**Background**

Pilots who race small quadcopters by onboard video break frames often and build their own machines. A specialist maker, selling through hobby dealers, wants a low-priced bare frame kit for a 5-inch quadcopter in the true X layout. It expects to sell 3,000 a year. Dealers want to stock few spares.

**Goals**

- Carry four motors (1806 to 2208, up to 28 mm across, 8.5 N thrust each) with 127 mm propellers, whose tips stay at least 8 mm apart.
- Carry about 500 g of buyer's equipment.
- Weigh no more than 120 g.
- Fit a field case of 190 x 190 x 85 mm with the propellers off.
- One spare arm fits any corner. It is changed at the field with one driver, with the boards left in place.
- The boards can be reached without taking the arms or cameras apart.

**Constraints**

- Motor screws: M3 on 16 and 19 mm, or M2 on 12 and 16 mm.
- Two circuit boards, 36 mm square and 1.6 mm thick, with M3 holes on 30.5 x 30.5 mm, parts up to 3 mm high and a 5 mm spacer between them.
- Flight camera: body 25 x 25 x 15 mm, lens 14 mm across, M2 side screws. It tilts from level to at least 40 degrees.
- Recording camera: a 38 mm cube, looking up 25 to 35 degrees, held by a 15 x 1.5 mm strap.
- Battery: 35 mm wide, 72 mm long, 180 g, held by a 20 x 1.5 mm strap and kept off anything hard.
- Use is outdoors, on damp grass, with frequent crashes.
- The maker's trade is routing flat sheet. It stocks no carbon-fibre sheet, and its everyday cutters are 1.5 mm across. Nothing should need filing or fitting by hand.

---

**How far apart the motors stand**

The propellers set the smallest frame. Tips 8 mm apart need motors 135 mm apart, a diagonal of 191 mm. The case would allow about 226 mm, but that puts each motor 15.5 mm further out and raises the bending at the arm's root by a fifth. I take 195 mm. Neighbouring motors are then 195/√2 = 137.9 mm apart and the tips pass with 10.9 mm between them.

**Arms that can be lost one at a time**

A single X-shaped plate has the fewest pieces, but one broken corner scraps it and every board has to come off. Four separate arms, clamped between two centre plates, confine the damage to one arm.

Two M3 screws hold each arm, 13 mm and 26.7 mm out from the middle. The root is forked around the inner screw. To change an arm, the outer screw comes out from below, the inner one is slackened, and the arm slides out. The roots face each other 0.4 mm apart in the middle, so an arm that starts to swivel in a crash soon leans on its neighbours.

The outer screw also holds a deck post, and the post pattern is not square. Posts at 21 mm both ways would bring the deck's corners within 0.6 mm of the propeller circles, seen from above. At 16.75 mm across and 21 mm fore and aft, the gap is 3.6 mm and a 36 mm board still passes between the posts with 0.5 mm at each end. This puts the outer hole 3 mm off the arm's centre line. Turning every second arm over corrects for it, so one arm serves all corners.

**What the sheet can bear**

With no carbon-fibre sheet in stock, I use phenolic laminate: light, non-conducting and suited to the router. The arms are 4 mm thick and 16 mm wide; every other plate is 2 mm.

The weakest arm section is at the outer screw hole, where 12.8 mm of width remains. Full thrust gives 8.5 N x 70.8 mm / (12.8 x 4²/6 mm³) = 17.6 MPa, against roughly 100 MPa for the laminate. Beyond the centre plates, 65.3 mm of arm is free. At a modulus of 8 GPa it bends 8.5 x 65.3³ / (3 x 8000 x 85.3) = 1.2 mm. A 3 mm arm would bend 2.7 mm. A 5 mm arm would add about 10 g per frame, about a tenth of its mass.

The pad takes both motor patterns in four stepped slots. Its side bumpers reach 15 mm from the motor's axis, 1 mm past a 28 mm motor, and the tip 14.6 mm.

**Nuts that nobody has to hold**

A lock nut on each inner screw and a spacer under each board corner would make eight loose pieces, with nuts to be held in a crowded bay. One small bar does both jobs. Its inner end is tapped for the root screw. Its outer end is a boss 6 mm high on the 30.5 mm pattern, and a peg in the upper plate stops it turning.

At 12,000 bars a year a die-casting tool is worth having. The bars are aluminium A380 with 3 degrees of draft, drilled and tapped afterwards, then painted.

The bar's top is 4 mm high, so a 1.5 mm battery strap laid across it stays 0.5 mm under the first board.

**Battery below, cameras above**

A 72 mm pack on top would compete with both cameras for a short deck, so it goes under the lower plate. A 3 mm EPDM pad keeps it 1.35 mm clear of the 1.65 mm screw heads. The pad is self-adhesive and cut on a steel-rule die.

Deck posts 20 mm long make the board bay. The cage plates reach 2 mm below the deck, leaving 18 mm. The stack needs 6 + 1.6 + 5 + 1.6 + 3 = 17.2 mm.

**A cage without brackets**

Two upright plates, 28 mm apart, hold the 25 mm camera with a 1.5 mm washer on each side. Angle brackets would add pieces and screws. Instead, a tongue on each side of the deck enters a slot in the cage plate, and two hooks on the plate reach under the deck. Three cross posts tie the plates together.

The roof between them slopes at 30 degrees, flush with their top edges, so the recording camera and its strap bear on all three. The ends of its tabs are bevelled like a dovetail and cannot lift out.

Tongues and tabs are 0.04 mm longer than their slots, and the cage screws draw them home. Round reliefs 1.8 mm across let the cutter clear most inside corners without touching the fitting faces. The lower corners of the deck's slots get drilled reliefs of 1 mm, which nick the faces by only 0.2 mm.

The camera's pivot slot lets it tilt to about 46 degrees from the front end and 35 from the rear.

**Posts and screws**

The posts are 6061-T6 aluminium, 5 mm across, turned, tapped M3 at both ends and anodised. Knurling lets fingers hold them while the screw is driven. All 18 screws are bought ISO 7380 M3 button heads of stainless steel with a 2 mm socket: ten of 8 mm, four of 12 mm and four of 14 mm.

**Wires**

Speed controllers lie on the arms, with the motor wires running outward. The camera lead drops through an 8.3 x 16 mm window in the deck, and two 2.5 mm holes beside it take a tie. All wiring is the buyer's.

**Putting it together**

1. Lay the centre plates 4 mm apart and set the nut bars on their root screws, a turn slack.
2. Slide in the arms, then add the posts and their screws.
3. Stick on the battery pad.
4. Separately, screw the cross posts to one cage plate, press in the deck and roof, and close with the second plate.
5. Set this top on the posts with four screws.

All screws get thread lock and 0.6 N m. Removing the four deck screws lifts the whole top off the boards.

**Check against the brief**

- Propeller gap of 8 mm: met, 10.9 mm.
- Thrust of 8.5 N: met for steady thrust. The notch at the screw hole roughly doubles the 17.6 MPa to 35 MPa, against 100 MPa. Fatigue isn't shown and needs load cycles on damp arms. Whether 1.2 mm of flex disturbs the flight controller is to be tested.
- Equipment of 500 g: four motors give 34 N against about 6 N of flying weight. The mounts are to be tested in flight.
- Mass of 120 g: met. Sheet parts come to about 45 cm³ x 1.38 g/cm³ = 62 g and the rest to about 27 g; I specify the kit at 105 g.
- Case: missed with only the propellers off. The frame takes 168 x 168 x 73 mm, and the 12 mm left in height is too little for a 38 mm camera. It fits with the battery and the recording camera taken off, so the maker is asked whether these two may travel separately.
- Arm change and one spare for all corners: met with M3 motors, missed with M2 ones. One 2 mm driver turns all the frame's screws, but the motor's own may need another. M3 ones must be button heads with the same 2 mm socket; for M2 ones the maker is asked to accept a second driver.
- Access to the boards: met for the arms and the flight camera, with four screws. The recording camera, 38 mm wide, covers the two rear screws and has to be unstrapped first. Whether that will do is put to the maker too.
- Motors and boards: met, with washers under M2 screws on the 16 mm circle, where the slot is 3.2 mm wide. The tightest places are 0.5 mm from board to post and 0.8 mm above the stack.
- Flight camera tilt: met at the front of the slot, from level to about 46 degrees. The roof is 16.6 mm from the pivot there, and a level camera pivoted at its middle reaches 14.6 mm towards it. That leaves 2.0 mm for the recording camera's 1.5 mm strap, which runs under the roof. A slot end 2 mm higher and 2 mm further forward would leave only 1.3 mm, and the free range would start at about 10 degrees. The tilting body passes the low front post with 17.7 - 2.5 - 14.6 = 0.6 mm. At the rear of the slot 40 degrees is out of reach, and with the strap fitted the range starts at about 20 degrees.
- Recording camera angle: met, 30 degrees.
- Battery and strap: met towards the frame, with 1.35 mm over the screw heads, but missed towards the ground. The pack hangs lowest and lands first, so it needs a skid or guard, which isn't in the model yet. The strap has 0.5 mm under the first board, whose underside must be bare there.
- Damp grass: to be tested, as the cut laminate edges are bare. If they swell, they must be sealed. Blackened screws can rust, so the screws are stainless steel, which costs a little more.
- No hand fitting: to be tested. The tab faces are held to 0.02 mm and the deck slot follows the measured sheet thickness, which is demanding for a router.
- Low price: not costed. Tooling, routing and bought parts have to be priced before release.

The main weakness is crash strength: the need to bear frequent crashes is missed. At 100 MPa an arm breaks at 100 x 34.1 / 70.8 = 48 N at the motor, even without the notch. By then it has bent 6.5 mm and taken up 0.16 J, which the 6 N craft gains in a fall of under 30 mm, so crashes on hard ground will cost arms. Carbon-fibre sheet would be much stiffer and stronger if the maker took it into stock. He is asked whether he will; if not, the arms must be made thicker and wider as far as 120 g allows, though hard crashes will still break them. Two smaller ones stay open: only 0.9 mm of laminate remains between the shaft hole and the M2 slots, which a smaller shaft hole would widen, and tightened posts press on the plates with about 117 MPa, so the screws may settle and need checking. If they do, the torque has to come down.

design.py (build123d, millimetres) builds the pieces and their assembly, and ends with product, the parts list, where each made piece names the folder of its shop programs. Its other words: bodies: what moves as one, the first standing still; joins: how the copies of a body hold; order: each copy with the way it comes from, and how far; part_of: the larger machine; carries: the load of its use; yearly: how many are made in a year; spec: the ratings, loads, sizes and flows of such a product; tools: tool points with their payload; tolerances: datums, sizes and fits that matter, by piece.

FILE: design.py
from math import acos, atan2, cos, degrees, pi, radians, sin, sqrt, tan

from build123d import *

LAMINATE = "phenolic laminate"
ARM_T = 4
PLATE_T = 2
SCREW_HOLE = 3.2
TAB_PRESS = 0.04  # a tab is this much longer than its slot; the cage screws draw it home
TAB_PLAY = 0.05  # of a slot over the measured thickness of the sheet
TAB_LEAD = 0.5  # radius that leads a tab in
RELIEF = 1.8  # across the round in an inside corner; it leaves the fitting face whole

# ISO 7380 button screws, M3
THREAD, PITCH = 3, 0.5
HEAD_D, HEAD_H, HEAD_RIM, HEAD_FLAT, HEAD_DOME = 5.7, 1.65, 0.25, 2.6, 3.2
SOCKET, SOCKET_DEPTH, TIP_CHAMFER = 2, 1.2, 0.35
TOP_SCREW_L, ROOT_SCREW_L, POST_SCREW_L = 8, 12, 14

# Posts
POST_ALLOY = "aluminium 6061-T6"
POST_D, POST_CHAMFER = 5, 0.2
DECK_POST_L, CROSS_POST_L = 20, 28
KNURL_TEETH, KNURL_PITCH = 14, 2.5  # diamonds round a post, and their spacing along it
KNURL_DEPTH, KNURL_RISE, KNURL_FILL = 0.1, 0.02, 0.95  # a tooth's tip and base from the skin, its length over the spacing
POST_X, POST_Y = 16.75, 21  # a flight controller of 36 x 36 fits between the posts
POST_THREAD_L, POST_DRILL_L, POST_MOUTH_D, DRILL_POINT = 7.5, 9, 3.2, 118

# Arms; lengths run from the middle of the frame
DIAGONAL = 195
MOTOR_R = DIAGONAL / 2
ARM_ANGLES = (45, 135, 225, 315)
ARM_W, PAD_W = 16, 26
FLARE_FROM, FLARE_TO, FLARE_R = 77.5, 87.5, 22
BUMPER_R, BUMPER_STEP, BUMPER_CORNER = 15, 101.5, 1.2
TIP_R, SCALLOP_R = 14.6, 12.7
TIP_ANGLE, EAR_FROM, EAR_TO = 14, 42, 70
SHAFT_HOLE = 8
MOTOR_M3, MOTOR_M3_W = (16, 19), 3.2  # motor base 16 x 19, M3 (2204 to 2208)
MOTOR_M2, MOTOR_M2_W = (12, 16), 2.2  # motor base 12 x 16, M2 (1806)
ROOT_END, ROOT_GAP, ROOT_CORNER = 4, 0.4, 0.5  # the mitred roots face each other in the middle
ROOT_BOLT_R = 13

# Nut bars. The power board lies on their bosses, the flight controller on a nylon spacer of 5 or 6 above it.
# A battery strap of 12 lies between the bars, or one of 20 x 1.5 on them, and runs down the waists of the centre plates.
BAR_ALLOY = "aluminium A380"
STACK = 30.5  # flight controller pattern 30.5 x 30.5, M3
BAR_W, BAR_H, BOSS_D, BOSS_H, BAR_EDGE = 6, 4, 6.2, 6, 0.5
BAR_DRAFT = 3
BOSS_THREAD_L, BAR_MOUTH_D = 5.5, 3.4
PEG_D, PEG_L, PEG_CHAMFER, PEG_HOLE = 4.3, 1.6, 0.3, 4.5  # keeps a bar from turning

# Centre plates
LOBE_AT, LOBE_R, WAIST_R = 16.4, 9, 15.5

# Battery pad: keeps a pack of 35 x 72 off the screw heads, and from sliding
RUBBER = "rubber EPDM"  # 60 Shore A, self-adhesive
SEAT_T, SEAT_W, SEAT_L, SEAT_WAIST = 3, 35, 42, 24
SEAT_CORNER, SEAT_WAIST_R, SEAT_HOLE = 5, 12, 6.5

# Deck
EAR_R = 3.75
TONGUE_W, NOTCH_END = 10, 12.4
WINDOW_W, WINDOW_R, WINDOW_END = 8.3, 1.5, 13.8
WINDOW_L = 16  # for the camera's leads
TIE_HOLE, TIE_X, TIE_Y = 2.5, 10, 9.3
CHEVRON_NOSE, CHEVRON_BACK, CHEVRON_WING = -20.5, -14.3, (7.6, -10.7)
CHEVRON_CORNER, CHEVRON_BACK_R = 0.8, 8

# Cage; places are (rearward, up) from the middle of the deck's top
CAGE_END = 18  # fore and aft; the deck screws and their driver pass the cage plates
CAGE_R, CAGE_R_UP, NOSE_R, TOP_POST_ANGLE = 24, 20, 4, 126
LOW_POST_UP, REAR_POST_UP = 5.2, 13.9
FOOT_CORNER, TAIL_CORNER = 1, 2
KEEL_DEPTH, HOOK_END, KEEL_PLAY, KEEL_CORNER = 4, 15, 0.2, 1.2  # hooks under the deck, and leaves the bay 18 high
KEEL_RELIEF, KEEL_RELIEF_IN = 1, 0.3  # drilled inside the slot's lower corners, so that it hardly nicks the keel
# The buyer's camera of 25 x 25 x 15 clamps in a slot by its M2 side screws, with a washer of 1.5 on each side.
# With a lens 14 across it tilts up 0 to 35 degrees at the slot's rear end, and 0 to 46 at its front end.
CAMERA_SLOT_W, CAMERA_FRONT, CAMERA_REAR = 2.2, Vector(0, 16), Vector(3, 16)
ROOF_SLOPE, ROOF_L, ROOF_SETBACK = 30, 25, 6  # flush with the top edges of the cage plates, behind the top post
ROOF_TAB_L, ROOF_TAB_AT, ROOF_CORNER, ROOF_TAIL_R = 12, 10, 1, 5
DOVETAIL, DOVETAIL_LAND, GROOVE_W, HORN_R = 30, 0.5, 2.6, 0.2  # the ends of the roof's tabs are bevelled, so that it cannot lift
ROOF_WINDOW_W, ROOF_WINDOW_L, STRAP_X, STRAP_W = 10, 16, 9.5, 2.2

# Worked out from the sizes above
LOWER_Z = SEAT_T
ARM_Z = LOWER_Z + PLATE_T
UPPER_Z = ARM_Z + ARM_T
BAY_Z = UPPER_Z + PLATE_T
DECK_Z = BAY_Z + DECK_POST_L
CAGE_Z = DECK_Z + PLATE_T
CAGE_IN = CROSS_POST_L / 2
CAGE_OUT = CAGE_IN + PLATE_T
CAGE_CENTRE = Vector(CAGE_R - CAGE_END, CAGE_R_UP)
CAMERA_SLOT = (CAMERA_FRONT + CAMERA_REAR) / 2
SLOT_L, SLOT_H = TONGUE_W - TAB_PRESS, PLATE_T + TAB_PLAY
BEVEL_W = (PLATE_T - DOVETAIL_LAND) * tan(radians(DOVETAIL))
ROOT_BOLTS = ROOT_BOLT_R * sqrt(2)
BOSS_AT = STACK / sqrt(2) - ROOT_BOLT_R
TAP_DRILL = THREAD - PITCH
X_AXIS, Y_AXIS = Vector(1, 0), Vector(0, 1)


def polar(radius, angle):
    return Vector(radius * cos(radians(angle)), radius * sin(radians(angle)))


def corners(shape, *places):
    """The vertices of a sketch at these places."""
    return [shape.vertices().sort_by_distance(Vector(place))[0] for place in places]


def both_sides(*places):
    return [Vector(side * Vector(place).X, Vector(place).Y) for place in places for side in (1, -1)]


def four_ways(x, y):
    return both_sides((x, y), (x, -y))


TOP_POST = CAGE_CENTRE + polar(CAGE_R - NOSE_R, TOP_POST_ANGLE)
CROSS_POSTS = (Vector(NOSE_R - CAGE_END, LOW_POST_UP), TOP_POST, Vector(CAGE_END - NOSE_R, REAR_POST_UP))
ROOF_AT = TOP_POST + polar(ROOF_SETBACK, -ROOF_SLOPE) + polar(NOSE_R - PLATE_T, 90 - ROOF_SLOPE)
ROOF_SEAT = ROOF_AT + polar(ROOF_TAB_AT, -ROOF_SLOPE)
# x, y and corner radius of the battery pad's outline
SEAT_OUTLINE = [(way * x, way * y, radius) for way in (1, -1) for x, y, radius in (
    (SEAT_W / 2, SEAT_L / 2, SEAT_CORNER), (0, SEAT_WAIST / 2, SEAT_WAIST_R), (-SEAT_W / 2, SEAT_L / 2, SEAT_CORNER))]


def make_arm():
    """Lies along +x from the middle of the frame. Two of the four are turned over."""
    motor = Vector(MOTOR_R, 0)
    mitre = ROOT_GAP / sqrt(2)
    prong, shoulder = Vector(ROOT_END, ROOT_END - mitre), Vector(ARM_W / 2 + mitre, ARM_W / 2)
    neck, cheek, step = Vector(FLARE_FROM, ARM_W / 2), Vector(FLARE_TO, PAD_W / 2), Vector(BUMPER_STEP, PAD_W / 2)
    ear_back, ear_front = motor + polar(BUMPER_R, EAR_TO), motor + polar(BUMPER_R, EAR_FROM)
    tip = motor + polar(TIP_R, TIP_ANGLE)

    def pair(*places):
        return [Vector(place.X, side * place.Y) for place in places for side in (1, -1)]

    with BuildPart() as arm:
        with BuildSketch() as blade:
            with BuildLine():
                Polyline((ROOT_END, 0), prong, shoulder, neck, cheek, step, ear_back)
                RadiusArc(ear_back, ear_front, BUMPER_R)
                ThreePointArc(ear_front, motor + polar(SCALLOP_R, (EAR_FROM + TIP_ANGLE) / 2), tip)
                RadiusArc(tip, motor + X_AXIS * TIP_R, TIP_R)
                mirror(about=Plane.XZ)
            make_face()
            fillet(corners(blade, *pair(neck, cheek)), FLARE_R)
            fillet(corners(blade, *pair(step, ear_back, ear_front, tip)), BUMPER_CORNER)
            # With its post screw out, the arm slides off the slackened root screw
            SlotCenterPoint((0, 0), (ROOT_BOLT_R, 0), SCREW_HOLE, mode=Mode.SUBTRACT)
            fillet(corners(blade, *pair(prong, Vector(ROOT_END, SCREW_HOLE / 2))), ROOT_CORNER)
        extrude(amount=ARM_T)
        with BuildSketch():
            with Locations(motor):
                Circle(SHAFT_HOLE / 2)
                for (near, far), width in ((MOTOR_M3, MOTOR_M3_W), (MOTOR_M2, MOTOR_M2_W)):
                    with PolarLocations((near + far) / 4, 4, start_angle=45):
                        SlotCenterToCenter((far - near) / 2, width)
            with Locations(Vector(POST_X, POST_Y).rotate(Axis.Z, -ARM_ANGLES[0])):
                Circle(SCREW_HOLE / 2)
        extrude(amount=ARM_T, mode=Mode.SUBTRACT)
    return arm.part


def make_centre_plate():
    """One under the arms and one over them."""
    waist_at = LOBE_AT + sqrt((LOBE_R + WAIST_R) ** 2 - LOBE_AT**2)
    lobe, waist = Vector(LOBE_AT, LOBE_AT), Vector(0, waist_at)
    blend = lobe + (waist - lobe).normalized() * LOBE_R
    with BuildPart() as plate:
        with BuildSketch():
            with BuildLine():
                for angle in range(0, 360, 90):
                    left, right, beyond = (v.rotate(Axis.Z, angle) for v in (Vector(-blend.X, blend.Y), blend, Vector(blend.Y, blend.X)))
                    RadiusArc(left, right, -WAIST_R)
                    ThreePointArc(right, (lobe + polar(LOBE_R, 45)).rotate(Axis.Z, angle), beyond)
            make_face()
        extrude(amount=PLATE_T)
        for across, along, d in ((ROOT_BOLTS, ROOT_BOLTS, SCREW_HOLE), (2 * POST_X, 2 * POST_Y, SCREW_HOLE), (STACK, STACK, PEG_HOLE)):
            with GridLocations(across, along, 2, 2):
                Hole(d / 2)
    return plate.part


def nut_bar_casting():
    """Lies along +x from the axis of its root screw, with the parting at its underside."""
    draft = tan(radians(BAR_DRAFT))
    with BuildPart() as bar:
        with BuildSketch():
            SlotCenterPoint((BOSS_AT / 2, 0), (0, 0), BAR_W)
        extrude(amount=BAR_H, taper=BAR_DRAFT)
        fillet(bar.edges().group_by(Axis.Z)[-1], BAR_EDGE)
        with Locations((BOSS_AT, 0)):
            Cone(BOSS_D / 2, BOSS_D / 2 - BOSS_H * draft, BOSS_H, align=(Align.CENTER, Align.CENTER, Align.MIN))
            Cone(PEG_D / 2 - PEG_L * draft, PEG_D / 2, PEG_L, align=(Align.CENTER, Align.CENTER, Align.MAX))
        fillet(bar.edges().group_by(Axis.Z)[-1], BAR_EDGE)
        chamfer(bar.edges().group_by(Axis.Z)[0], PEG_CHAMFER)
    return bar.part


def make_nut_bar():
    """The captive nut of a root screw, and the boss for one corner of the boards."""
    casting = nut_bar_casting()
    with BuildPart() as bar:
        add(casting)
        with Locations(Location((0, 0, 0), (180, 0, 0))):
            CounterSinkHole(THREAD / 2, BAR_MOUTH_D / 2, counter_sink_angle=90)
        with Locations((BOSS_AT, 0, BOSS_H)):
            CounterSinkHole(THREAD / 2, BAR_MOUTH_D / 2, BOSS_THREAD_L, counter_sink_angle=90)
            Hole(TAP_DRILL / 2)
    return bar.part


def make_battery_pad():
    """Sticks under the lower centre plate."""
    with BuildPart() as pad:
        with BuildSketch() as outline:
            Polygon(*[(x, y) for x, y, _ in SEAT_OUTLINE], align=None)
            for x, y, radius in SEAT_OUTLINE:
                fillet(corners(outline, (x, y)), radius)
        extrude(amount=SEAT_T)
        with GridLocations(ROOT_BOLTS, ROOT_BOLTS, 2, 2):
            Hole(SEAT_HOLE / 2)
    return pad.part


def make_deck():
    """The tongue of each side is pressed into a cage plate, as far as the floors of the two notches."""
    ear, notch = Vector(POST_X, POST_Y), Vector(CAGE_OUT, NOTCH_END)
    flank = notch - ear
    ear_end = ear + polar(EAR_R, degrees(atan2(flank.Y, flank.X) + acos(EAR_R / flank.length)))
    tongue = TONGUE_W / 2
    with BuildPart() as deck:
        with BuildSketch() as outline:
            with BuildLine():
                Line((0, POST_Y + EAR_R), ear + Y_AXIS * EAR_R)
                RadiusArc(ear + Y_AXIS * EAR_R, ear_end, EAR_R)
                Polyline(ear_end, notch, (CAGE_IN, NOTCH_END), (CAGE_IN, tongue), (CAGE_OUT, tongue), (CAGE_OUT, 0))
                mirror(about=Plane.XZ)
                mirror(about=Plane.YZ)
            make_face()
            fillet(corners(outline, *four_ways(CAGE_OUT, tongue)), TAB_LEAD)
        extrude(amount=PLATE_T)
        with BuildSketch() as chevron:
            wing, other_wing = both_sides(CHEVRON_WING)
            Polygon((0, CHEVRON_NOSE), wing, (0, CHEVRON_BACK), other_wing, align=None)
            fillet(corners(chevron, (0, CHEVRON_BACK)), CHEVRON_BACK_R)
            fillet(corners(chevron, (0, CHEVRON_NOSE), wing, other_wing), CHEVRON_CORNER)
        extrude(amount=PLATE_T, mode=Mode.SUBTRACT)
        with BuildSketch():
            with Locations((0, WINDOW_END - WINDOW_L / 2)):
                RectangleRounded(WINDOW_W, WINDOW_L, WINDOW_R)
        extrude(amount=PLATE_T, mode=Mode.SUBTRACT)
        with Locations(*four_ways(POST_X, POST_Y)):
            Hole(SCREW_HOLE / 2)
        with Locations(*both_sides((TIE_X, TIE_Y))):
            Hole(TIE_HOLE / 2)
        with Locations(*four_ways(CAGE_IN, NOTCH_END - RELIEF / 2), *four_ways(CAGE_IN, tongue + RELIEF / 2)):
            Hole(RELIEF / 2)
    return deck.part


def make_cage_plate():
    """x runs rearward and y up from the deck's top. The keel passes under the deck's tongue, and its two hooks under the ears."""
    brow, nose = CAGE_CENTRE - X_AXIS * CAGE_R, CAGE_CENTRE + polar(CAGE_R, TOP_POST_ANGLE)
    crest = TOP_POST + polar(NOSE_R, 90 - ROOF_SLOPE)
    tail = Vector(CAGE_END, crest.Y - (CAGE_END - crest.X) * tan(radians(ROOF_SLOPE)))
    heel, toe = both_sides((CAGE_END, 0))
    lean = tan(radians(DOVETAIL))
    mouth = (ROOF_TAB_L - TAB_PRESS) / 2 - BEVEL_W
    floor = mouth + PLATE_T * lean - RELIEF / 2 / cos(radians(DOVETAIL))
    horns = [ROOF_SEAT + place.rotate(Axis.Z, -ROOF_SLOPE) for place in both_sides((mouth, PLATE_T))]
    with BuildPart() as plate:
        with BuildSketch() as outline:
            with BuildLine():
                RadiusArc(brow, nose, CAGE_R)
                RadiusArc(nose, crest, NOSE_R)
                Polyline(crest, tail, heel, toe, brow)
            make_face()
            Rectangle(2 * HOOK_END, KEEL_DEPTH, align=(Align.CENTER, Align.MAX))
            for side in (1, -1):
                SlotCenterPoint((side * HOOK_END, -SLOT_H / 2), (side * (NOTCH_END - KEEL_PLAY), -SLOT_H / 2), SLOT_H, mode=Mode.SUBTRACT)
            with Locations(Location(ROOF_SEAT, -ROOF_SLOPE)):
                Trapezoid(2 * floor, PLATE_T + RELIEF, 90 - DOVETAIL, align=(Align.CENTER, Align.MIN), mode=Mode.SUBTRACT)
                for side in (1, -1):
                    SlotCenterPoint((side * (floor - PLATE_T * lean), PLATE_T), (side * floor, 0), RELIEF, mode=Mode.SUBTRACT)
            fillet(corners(outline, *horns), HORN_R)
            fillet(corners(outline, tail), TAIL_CORNER)
            fillet(corners(outline, heel, toe), FOOT_CORNER)
            fillet(corners(outline, *both_sides((HOOK_END, -SLOT_H))), TAB_LEAD)
            fillet(corners(outline, *both_sides((HOOK_END, -KEEL_DEPTH))), KEEL_CORNER)
        extrude(amount=PLATE_T)
        with BuildSketch():
            Rectangle(SLOT_L, SLOT_H, align=(Align.CENTER, Align.MAX))
            with Locations(*both_sides(((SLOT_L - RELIEF) / 2, 0))):
                Circle(RELIEF / 2)
            with Locations(*both_sides((SLOT_L / 2 - KEEL_RELIEF_IN, KEEL_RELIEF_IN - SLOT_H))):
                Circle(KEEL_RELIEF / 2)
            SlotCenterPoint(CAMERA_SLOT, CAMERA_FRONT, CAMERA_SLOT_W)
        extrude(amount=PLATE_T, mode=Mode.SUBTRACT)
        with Locations(*CROSS_POSTS):
            Hole(SCREW_HOLE / 2)
    return plate.part


def make_roof():
    """The ramp for a recording camera, with its front edge on y = 0. All but that edge is."""
    with BuildPart() as roof:
        with BuildSketch() as outline:
            Rectangle(2 * CAGE_IN, ROOF_L, align=(Align.CENTER, Align.MIN))
            fillet(corners(outline, *both_sides((CAGE_IN, 0))), ROOF_CORNER)
            fillet(corners(outline, *both_sides((CAGE_IN, ROOF_L))), ROOF_TAIL_R)
            with Locations((0, ROOF_TAB_AT)):
                RectangleRounded(2 * CAGE_OUT, ROOF_TAB_L, TAB_LEAD)
        extrude(amount=PLATE_T)
        with BuildSketch():
            with Locations((0, ROOF_L / 2)):
                RectangleRounded(ROOF_WINDOW_W, ROOF_WINDOW_L, WINDOW_R)
                with GridLocations(2 * STRAP_X, 0, 2, 1):
                    SlotOverall(ROOF_WINDOW_L, STRAP_W, rotation=90)
        extrude(amount=PLATE_T, mode=Mode.SUBTRACT)
        with Locations((0, ROOF_TAB_AT)), GridLocations(2 * CAGE_IN, ROOF_TAB_L + RELIEF, 2, 2):
            Hole(RELIEF / 2)
        # A V-groove past each end of a tab leaves its bevel
        with BuildSketch(Plane.XY.offset(PLATE_T)):
            with Locations((0, ROOF_TAB_AT)), GridLocations(CAGE_IN + CAGE_OUT, ROOF_TAB_L + GROOVE_W - 2 * BEVEL_W, 2, 2):
                SlotCenterToCenter(PLATE_T, GROOVE_W)
        extrude(amount=-PLATE_T, taper=DOVETAIL, mode=Mode.SUBTRACT)
    return roof.part


def knurl_diamond():
    """What one tooth of the knurling wheel presses into a post."""
    half_w, half_l = KNURL_FILL * pi * POST_D / KNURL_TEETH / 2, KNURL_FILL * KNURL_PITCH / 2
    with BuildPart() as diamond:
        with BuildSketch(Plane.YZ.offset(POST_D / 2 + KNURL_RISE)) as base:
            Polygon((half_w, 0), (0, half_l), (-half_w, 0), (0, -half_l), align=None)
        loft([base.sketch.face(), Vertex(POST_D / 2 - KNURL_DEPTH, 0, 0)], ruled=True)
    return diamond.part


def make_post(length):
    """A knurled spacer, tapped M3 at both ends."""
    diamond, rows = knurl_diamond(), int(2 * (length - 2 * POST_CHAMFER) / KNURL_PITCH) - 1
    point = TAP_DRILL / 2 / tan(radians(DRILL_POINT / 2))
    mouth = (POST_MOUTH_D - THREAD) / 2
    with BuildPart() as post:
        Cylinder(POST_D / 2, length, align=(Align.CENTER, Align.CENTER, Align.MIN))
        chamfer(post.edges().filter_by(GeomType.CIRCLE), POST_CHAMFER)
        with BuildSketch(Plane.XZ):
            for end, way in ((0, 1), (length, -1)):
                bore = ((0, 0), (POST_MOUTH_D / 2, 0), (THREAD / 2, mouth), (THREAD / 2, POST_THREAD_L), (TAP_DRILL / 2, POST_THREAD_L), (TAP_DRILL / 2, POST_DRILL_L), (0, POST_DRILL_L + point))
                Polygon(*[(r, end + way * depth) for r, depth in bore][::way], align=None)
        revolve(axis=Axis.Z, mode=Mode.SUBTRACT)
        with Locations(*[Location((0, 0, length / 2 + (row - (rows - 1) / 2) * KNURL_PITCH / 2), (row + 0.5) * 180 / KNURL_TEETH) for row in range(rows)]):
            with PolarLocations(0, KNURL_TEETH):
                add(diamond, mode=Mode.SUBTRACT)
    return post.part


def make_deck_post():
    return make_post(DECK_POST_L)


def make_cross_post():
    return make_post(CROSS_POST_L)


def make_screw(length):
    with BuildPart() as screw:
        with BuildSketch(Plane.XZ):
            with BuildLine():
                rim, flat = (HEAD_D / 2, HEAD_RIM), (HEAD_FLAT / 2, HEAD_H)
                Polyline(flat, (0, HEAD_H), (0, -length), (THREAD / 2 - TIP_CHAMFER, -length), (THREAD / 2, TIP_CHAMFER - length), (THREAD / 2, 0), (HEAD_D / 2, 0), rim)
                RadiusArc(flat, rim, HEAD_DOME)
            make_face()
        revolve(axis=Axis.Z)
        with BuildSketch(Plane.XY.offset(HEAD_H)):
            RegularPolygon(SOCKET / 2, 6, major_radius=False)
        extrude(amount=-SOCKET_DEPTH, mode=Mode.SUBTRACT)
    return screw.part


if __name__ == "__main__":
    arm, centre_plate, deck, cage_plate, roof = make_arm(), make_centre_plate(), make_deck(), make_cage_plate(), make_roof()
    deck_post, cross_post, nut_bar, battery_pad = make_deck_post(), make_cross_post(), make_nut_bar(), make_battery_pad()
    top_screw, root_screw, post_screw = map(make_screw, (TOP_SCREW_L, ROOT_SCREW_L, POST_SCREW_L))
    posts = four_ways(POST_X, POST_Y)
    turned_over = Rot(180, 0, 0)
    assembly = Compound(children=[
        *[Pos(0, 0, z) * centre_plate for z in (LOWER_Z, UPPER_Z)],  # Centre plate
        *[Pos(0, 0, ARM_Z) * Rot(0, 0, angle) * arm for angle in ARM_ANGLES[::2]],  # Arm
        *[Pos(0, 0, UPPER_Z) * Rot(0, 0, angle) * turned_over * arm for angle in ARM_ANGLES[1::2]],  # Arm
        *[Rot(0, 0, angle) * Pos(ROOT_BOLT_R, 0, BAY_Z) * nut_bar for angle in ARM_ANGLES],  # Nut bar
        *[Rot(0, 0, angle) * Pos(ROOT_BOLT_R, 0, LOWER_Z) * turned_over * root_screw for angle in ARM_ANGLES],  # Root screw, thread lock
        *[Pos(p.X, p.Y, LOWER_Z) * turned_over * post_screw for p in posts],  # Post screw, thread lock
        Pos(0, 0, 0) * battery_pad,  # Battery pad-1
        *[Pos(p.X, p.Y, BAY_Z) * deck_post for p in posts],  # Deck post
        Pos(0, 0, DECK_Z) * deck,  # Deck-1
        *[Pos(p.X, p.Y, CAGE_Z) * top_screw for p in posts],  # Deck screw, thread lock
        *[Pos(x, 0, CAGE_Z) * Plane.YZ.location * cage_plate for x in (-CAGE_OUT, CAGE_IN)],  # Cage plate
        *[Pos(-CAGE_IN, p.X, CAGE_Z + p.Y) * Rot(0, 90, 0) * cross_post for p in CROSS_POSTS],  # Cross post
        Pos(0, ROOF_AT.X, CAGE_Z + ROOF_AT.Y) * Rot(-ROOF_SLOPE, 0, 0) * roof,  # Roof-1
        *[Pos(side * CAGE_OUT, p.X, CAGE_Z + p.Y) * Rot(0, side * 90, 0) * top_screw for side in (-1, 1) for p in CROSS_POSTS],  # Cage screw, thread lock
    ])


def copies(name, first, last):
    return [f"{name}-{number}" for number in range(first, last + 1)]


def tapped_ends(length):
    return [{"male": False, "d": THREAD, "pitch": PITCH, "from": [0, 0, end], "to": [0, 0, abs(end - POST_THREAD_L)]} for end in (0, length)]


def pair_by_pair(first, first_way, second, second_way, count):
    """One hand holds a piece while the other drives its screw."""
    return [{"put": [f"{name}-{number}"], "from": way, "travel": TRAVEL}
            for number in range(1, count + 1) for name, way in ((first, first_way), (second, second_way))]


def held_close(places, z):
    """The fitting faces at these places are finished in one set-up."""
    return {"general": "ISO 2768-mK", "features": [{"at": [place.X, place.Y, z], "place": FIT} for place in places]}


CARBON = "#38383c plastic"
RED, STAINLESS = "#c0181c anodised aluminium", "stainless steel"
UP, DOWN, LEFT, RIGHT = [0, 0, 1], [0, 0, -1], [-1, 0, 0], [1, 0, 0]
TRAVEL = 50
PAYLOAD_KG = 0.5  # the buyer's motors, boards, camera and battery, an estimate, all taken at the centre
THRUST = 8.5  # newtons of one 2205 motor
ARMS = list(zip(copies("Arm", 1, 4), ARM_ANGLES[::2] + ARM_ANGLES[1::2]))
FIT = 0.02  # on each fitting face of a tab and of its slot
TAB_X, BEVEL_AT, BEVEL_Z = CAGE_IN + PLATE_T / 2, (ROOF_TAB_L - BEVEL_W) / 2, (PLATE_T + DOVETAIL_LAND) / 2
FLANKS = [ROOF_SEAT + place.rotate(Axis.Z, -ROOF_SLOPE) for place in both_sides((BEVEL_AT - TAB_PRESS / 2, BEVEL_Z))]

product = {
    "name": "FPV racing quadcopter frame",
    "yearly": 3000,
    "part_of": "FPV racing quadcopter",
    "pieces": {
        "Arm": {"folder": "arm", "material": LAMINATE, "finish": CARBON},
        "Centre plate": {"folder": "centre_plate", "material": LAMINATE, "finish": CARBON},
        "Deck": {"folder": "deck", "material": LAMINATE, "finish": CARBON},
        "Cage plate": {"folder": "cage_plate", "material": LAMINATE, "finish": CARBON},
        "Roof": {"folder": "roof", "material": LAMINATE, "finish": CARBON},
        "Deck post": {"folder": "deck_post", "material": POST_ALLOY, "finish": RED, "threads": tapped_ends(DECK_POST_L)},
        "Cross post": {"folder": "cross_post", "material": POST_ALLOY, "finish": RED, "threads": tapped_ends(CROSS_POST_L)},
        "Nut bar": {"folder": "nut_bar", "material": BAR_ALLOY, "finish": "black paint", "threads": [
            {"male": False, "d": THREAD, "pitch": PITCH, "from": [0, 0, 0], "to": [0, 0, BAR_H]},
            {"male": False, "d": THREAD, "pitch": PITCH, "from": [BOSS_AT, 0, BOSS_H], "to": [BOSS_AT, 0, BOSS_H - BOSS_THREAD_L]}]},
        "Battery pad": {"folder": "battery_pad", "material": RUBBER, "finish": "black rubber"},
        "Root screw, thread lock": {"bought": f"ISO7380 M3x{ROOT_SCREW_L}", "finish": STAINLESS},
        "Post screw, thread lock": {"bought": f"ISO7380 M3x{POST_SCREW_L}", "finish": STAINLESS},
        "Deck screw, thread lock": {"bought": f"ISO7380 M3x{TOP_SCREW_L}", "finish": STAINLESS},
        "Cage screw, thread lock": {"bought": f"ISO7380 M3x{TOP_SCREW_L}", "finish": STAINLESS},
    },
    # The kit is one rigid body: motors, propellers, boards, camera and battery are the buyer's.
    "bodies": {"frame": []},
    "joins": [["Battery pad-1", "Centre plate-1", "glue"],
              *[[tabbed, plate, "press"] for tabbed in ("Deck-1", "Roof-1") for plate in copies("Cage plate", 1, 2)]],
    # All screws are tightened to 0.6 N m. Without the four deck screws the whole top lifts off the bay.
    "order": [
        {"put": ["Centre plate-1"]},
        {"put": ["Centre plate-2"], "from": UP, "travel": TRAVEL},
        # The root screws stay a turn slack, so that the forked arms slide in between the plates and stay there.
        *pair_by_pair("Nut bar", UP, "Root screw, thread lock", DOWN, 4),
        *[{"put": [name], "from": list(polar(1, angle)), "travel": TRAVEL} for name, angle in ARMS],
        *pair_by_pair("Deck post", UP, "Post screw, thread lock", DOWN, 4),
        {"put": ["Battery pad-1"], "from": DOWN, "travel": TRAVEL},
        # Deck and roof stay in the first cage plate by their fit while the second comes on.
        {"group": "top", "steps": [
            {"put": ["Cage plate-1"]},
            *pair_by_pair("Cross post", RIGHT, "Cage screw, thread lock", LEFT, 3),
            {"put": ["Deck-1"], "from": RIGHT, "travel": TRAVEL},
            {"put": ["Roof-1"], "from": RIGHT, "travel": TRAVEL},
            {"put": ["Cage plate-2"], "from": RIGHT, "travel": TRAVEL},
            {"put": copies("Cage screw, thread lock", 4, 6), "from": RIGHT, "travel": TRAVEL},
        ]},
        {"put": ["@top"], "from": UP, "travel": TRAVEL},
        {"put": copies("Deck screw, thread lock", 1, 4), "from": UP, "travel": TRAVEL},
    ],
    "tolerances": {
        "Deck": held_close(four_ways(TAB_X, TONGUE_W / 2), PLATE_T / 2),
        "Roof": held_close([place + Y_AXIS * ROOF_TAB_AT for place in four_ways(TAB_X, BEVEL_AT)], BEVEL_Z),
        "Cage plate": held_close([*both_sides((SLOT_L / 2, -SLOT_H / 2)), Vector(0, -SLOT_H), *FLANKS], PLATE_T / 2),
    },
    "carries": [{"on": ["Centre plate-2"], "newtons": PAYLOAD_KG * 9.81}],
    "tools": [{"on": "Centre plate-2", "at": [0, 0, BAY_Z], "payload_kg": PAYLOAD_KG}],
    "spec": {
        "grams": 105,
        "mates": [["Centre plate-2", f"holes {STACK}"]],
        "loads": [{"on": name, "newtons": THRUST, "way": UP, "at": [polar(MOTOR_R, angle).X, polar(MOTOR_R, angle).Y, UPPER_Z]} for name, angle in ARMS],
    },
}
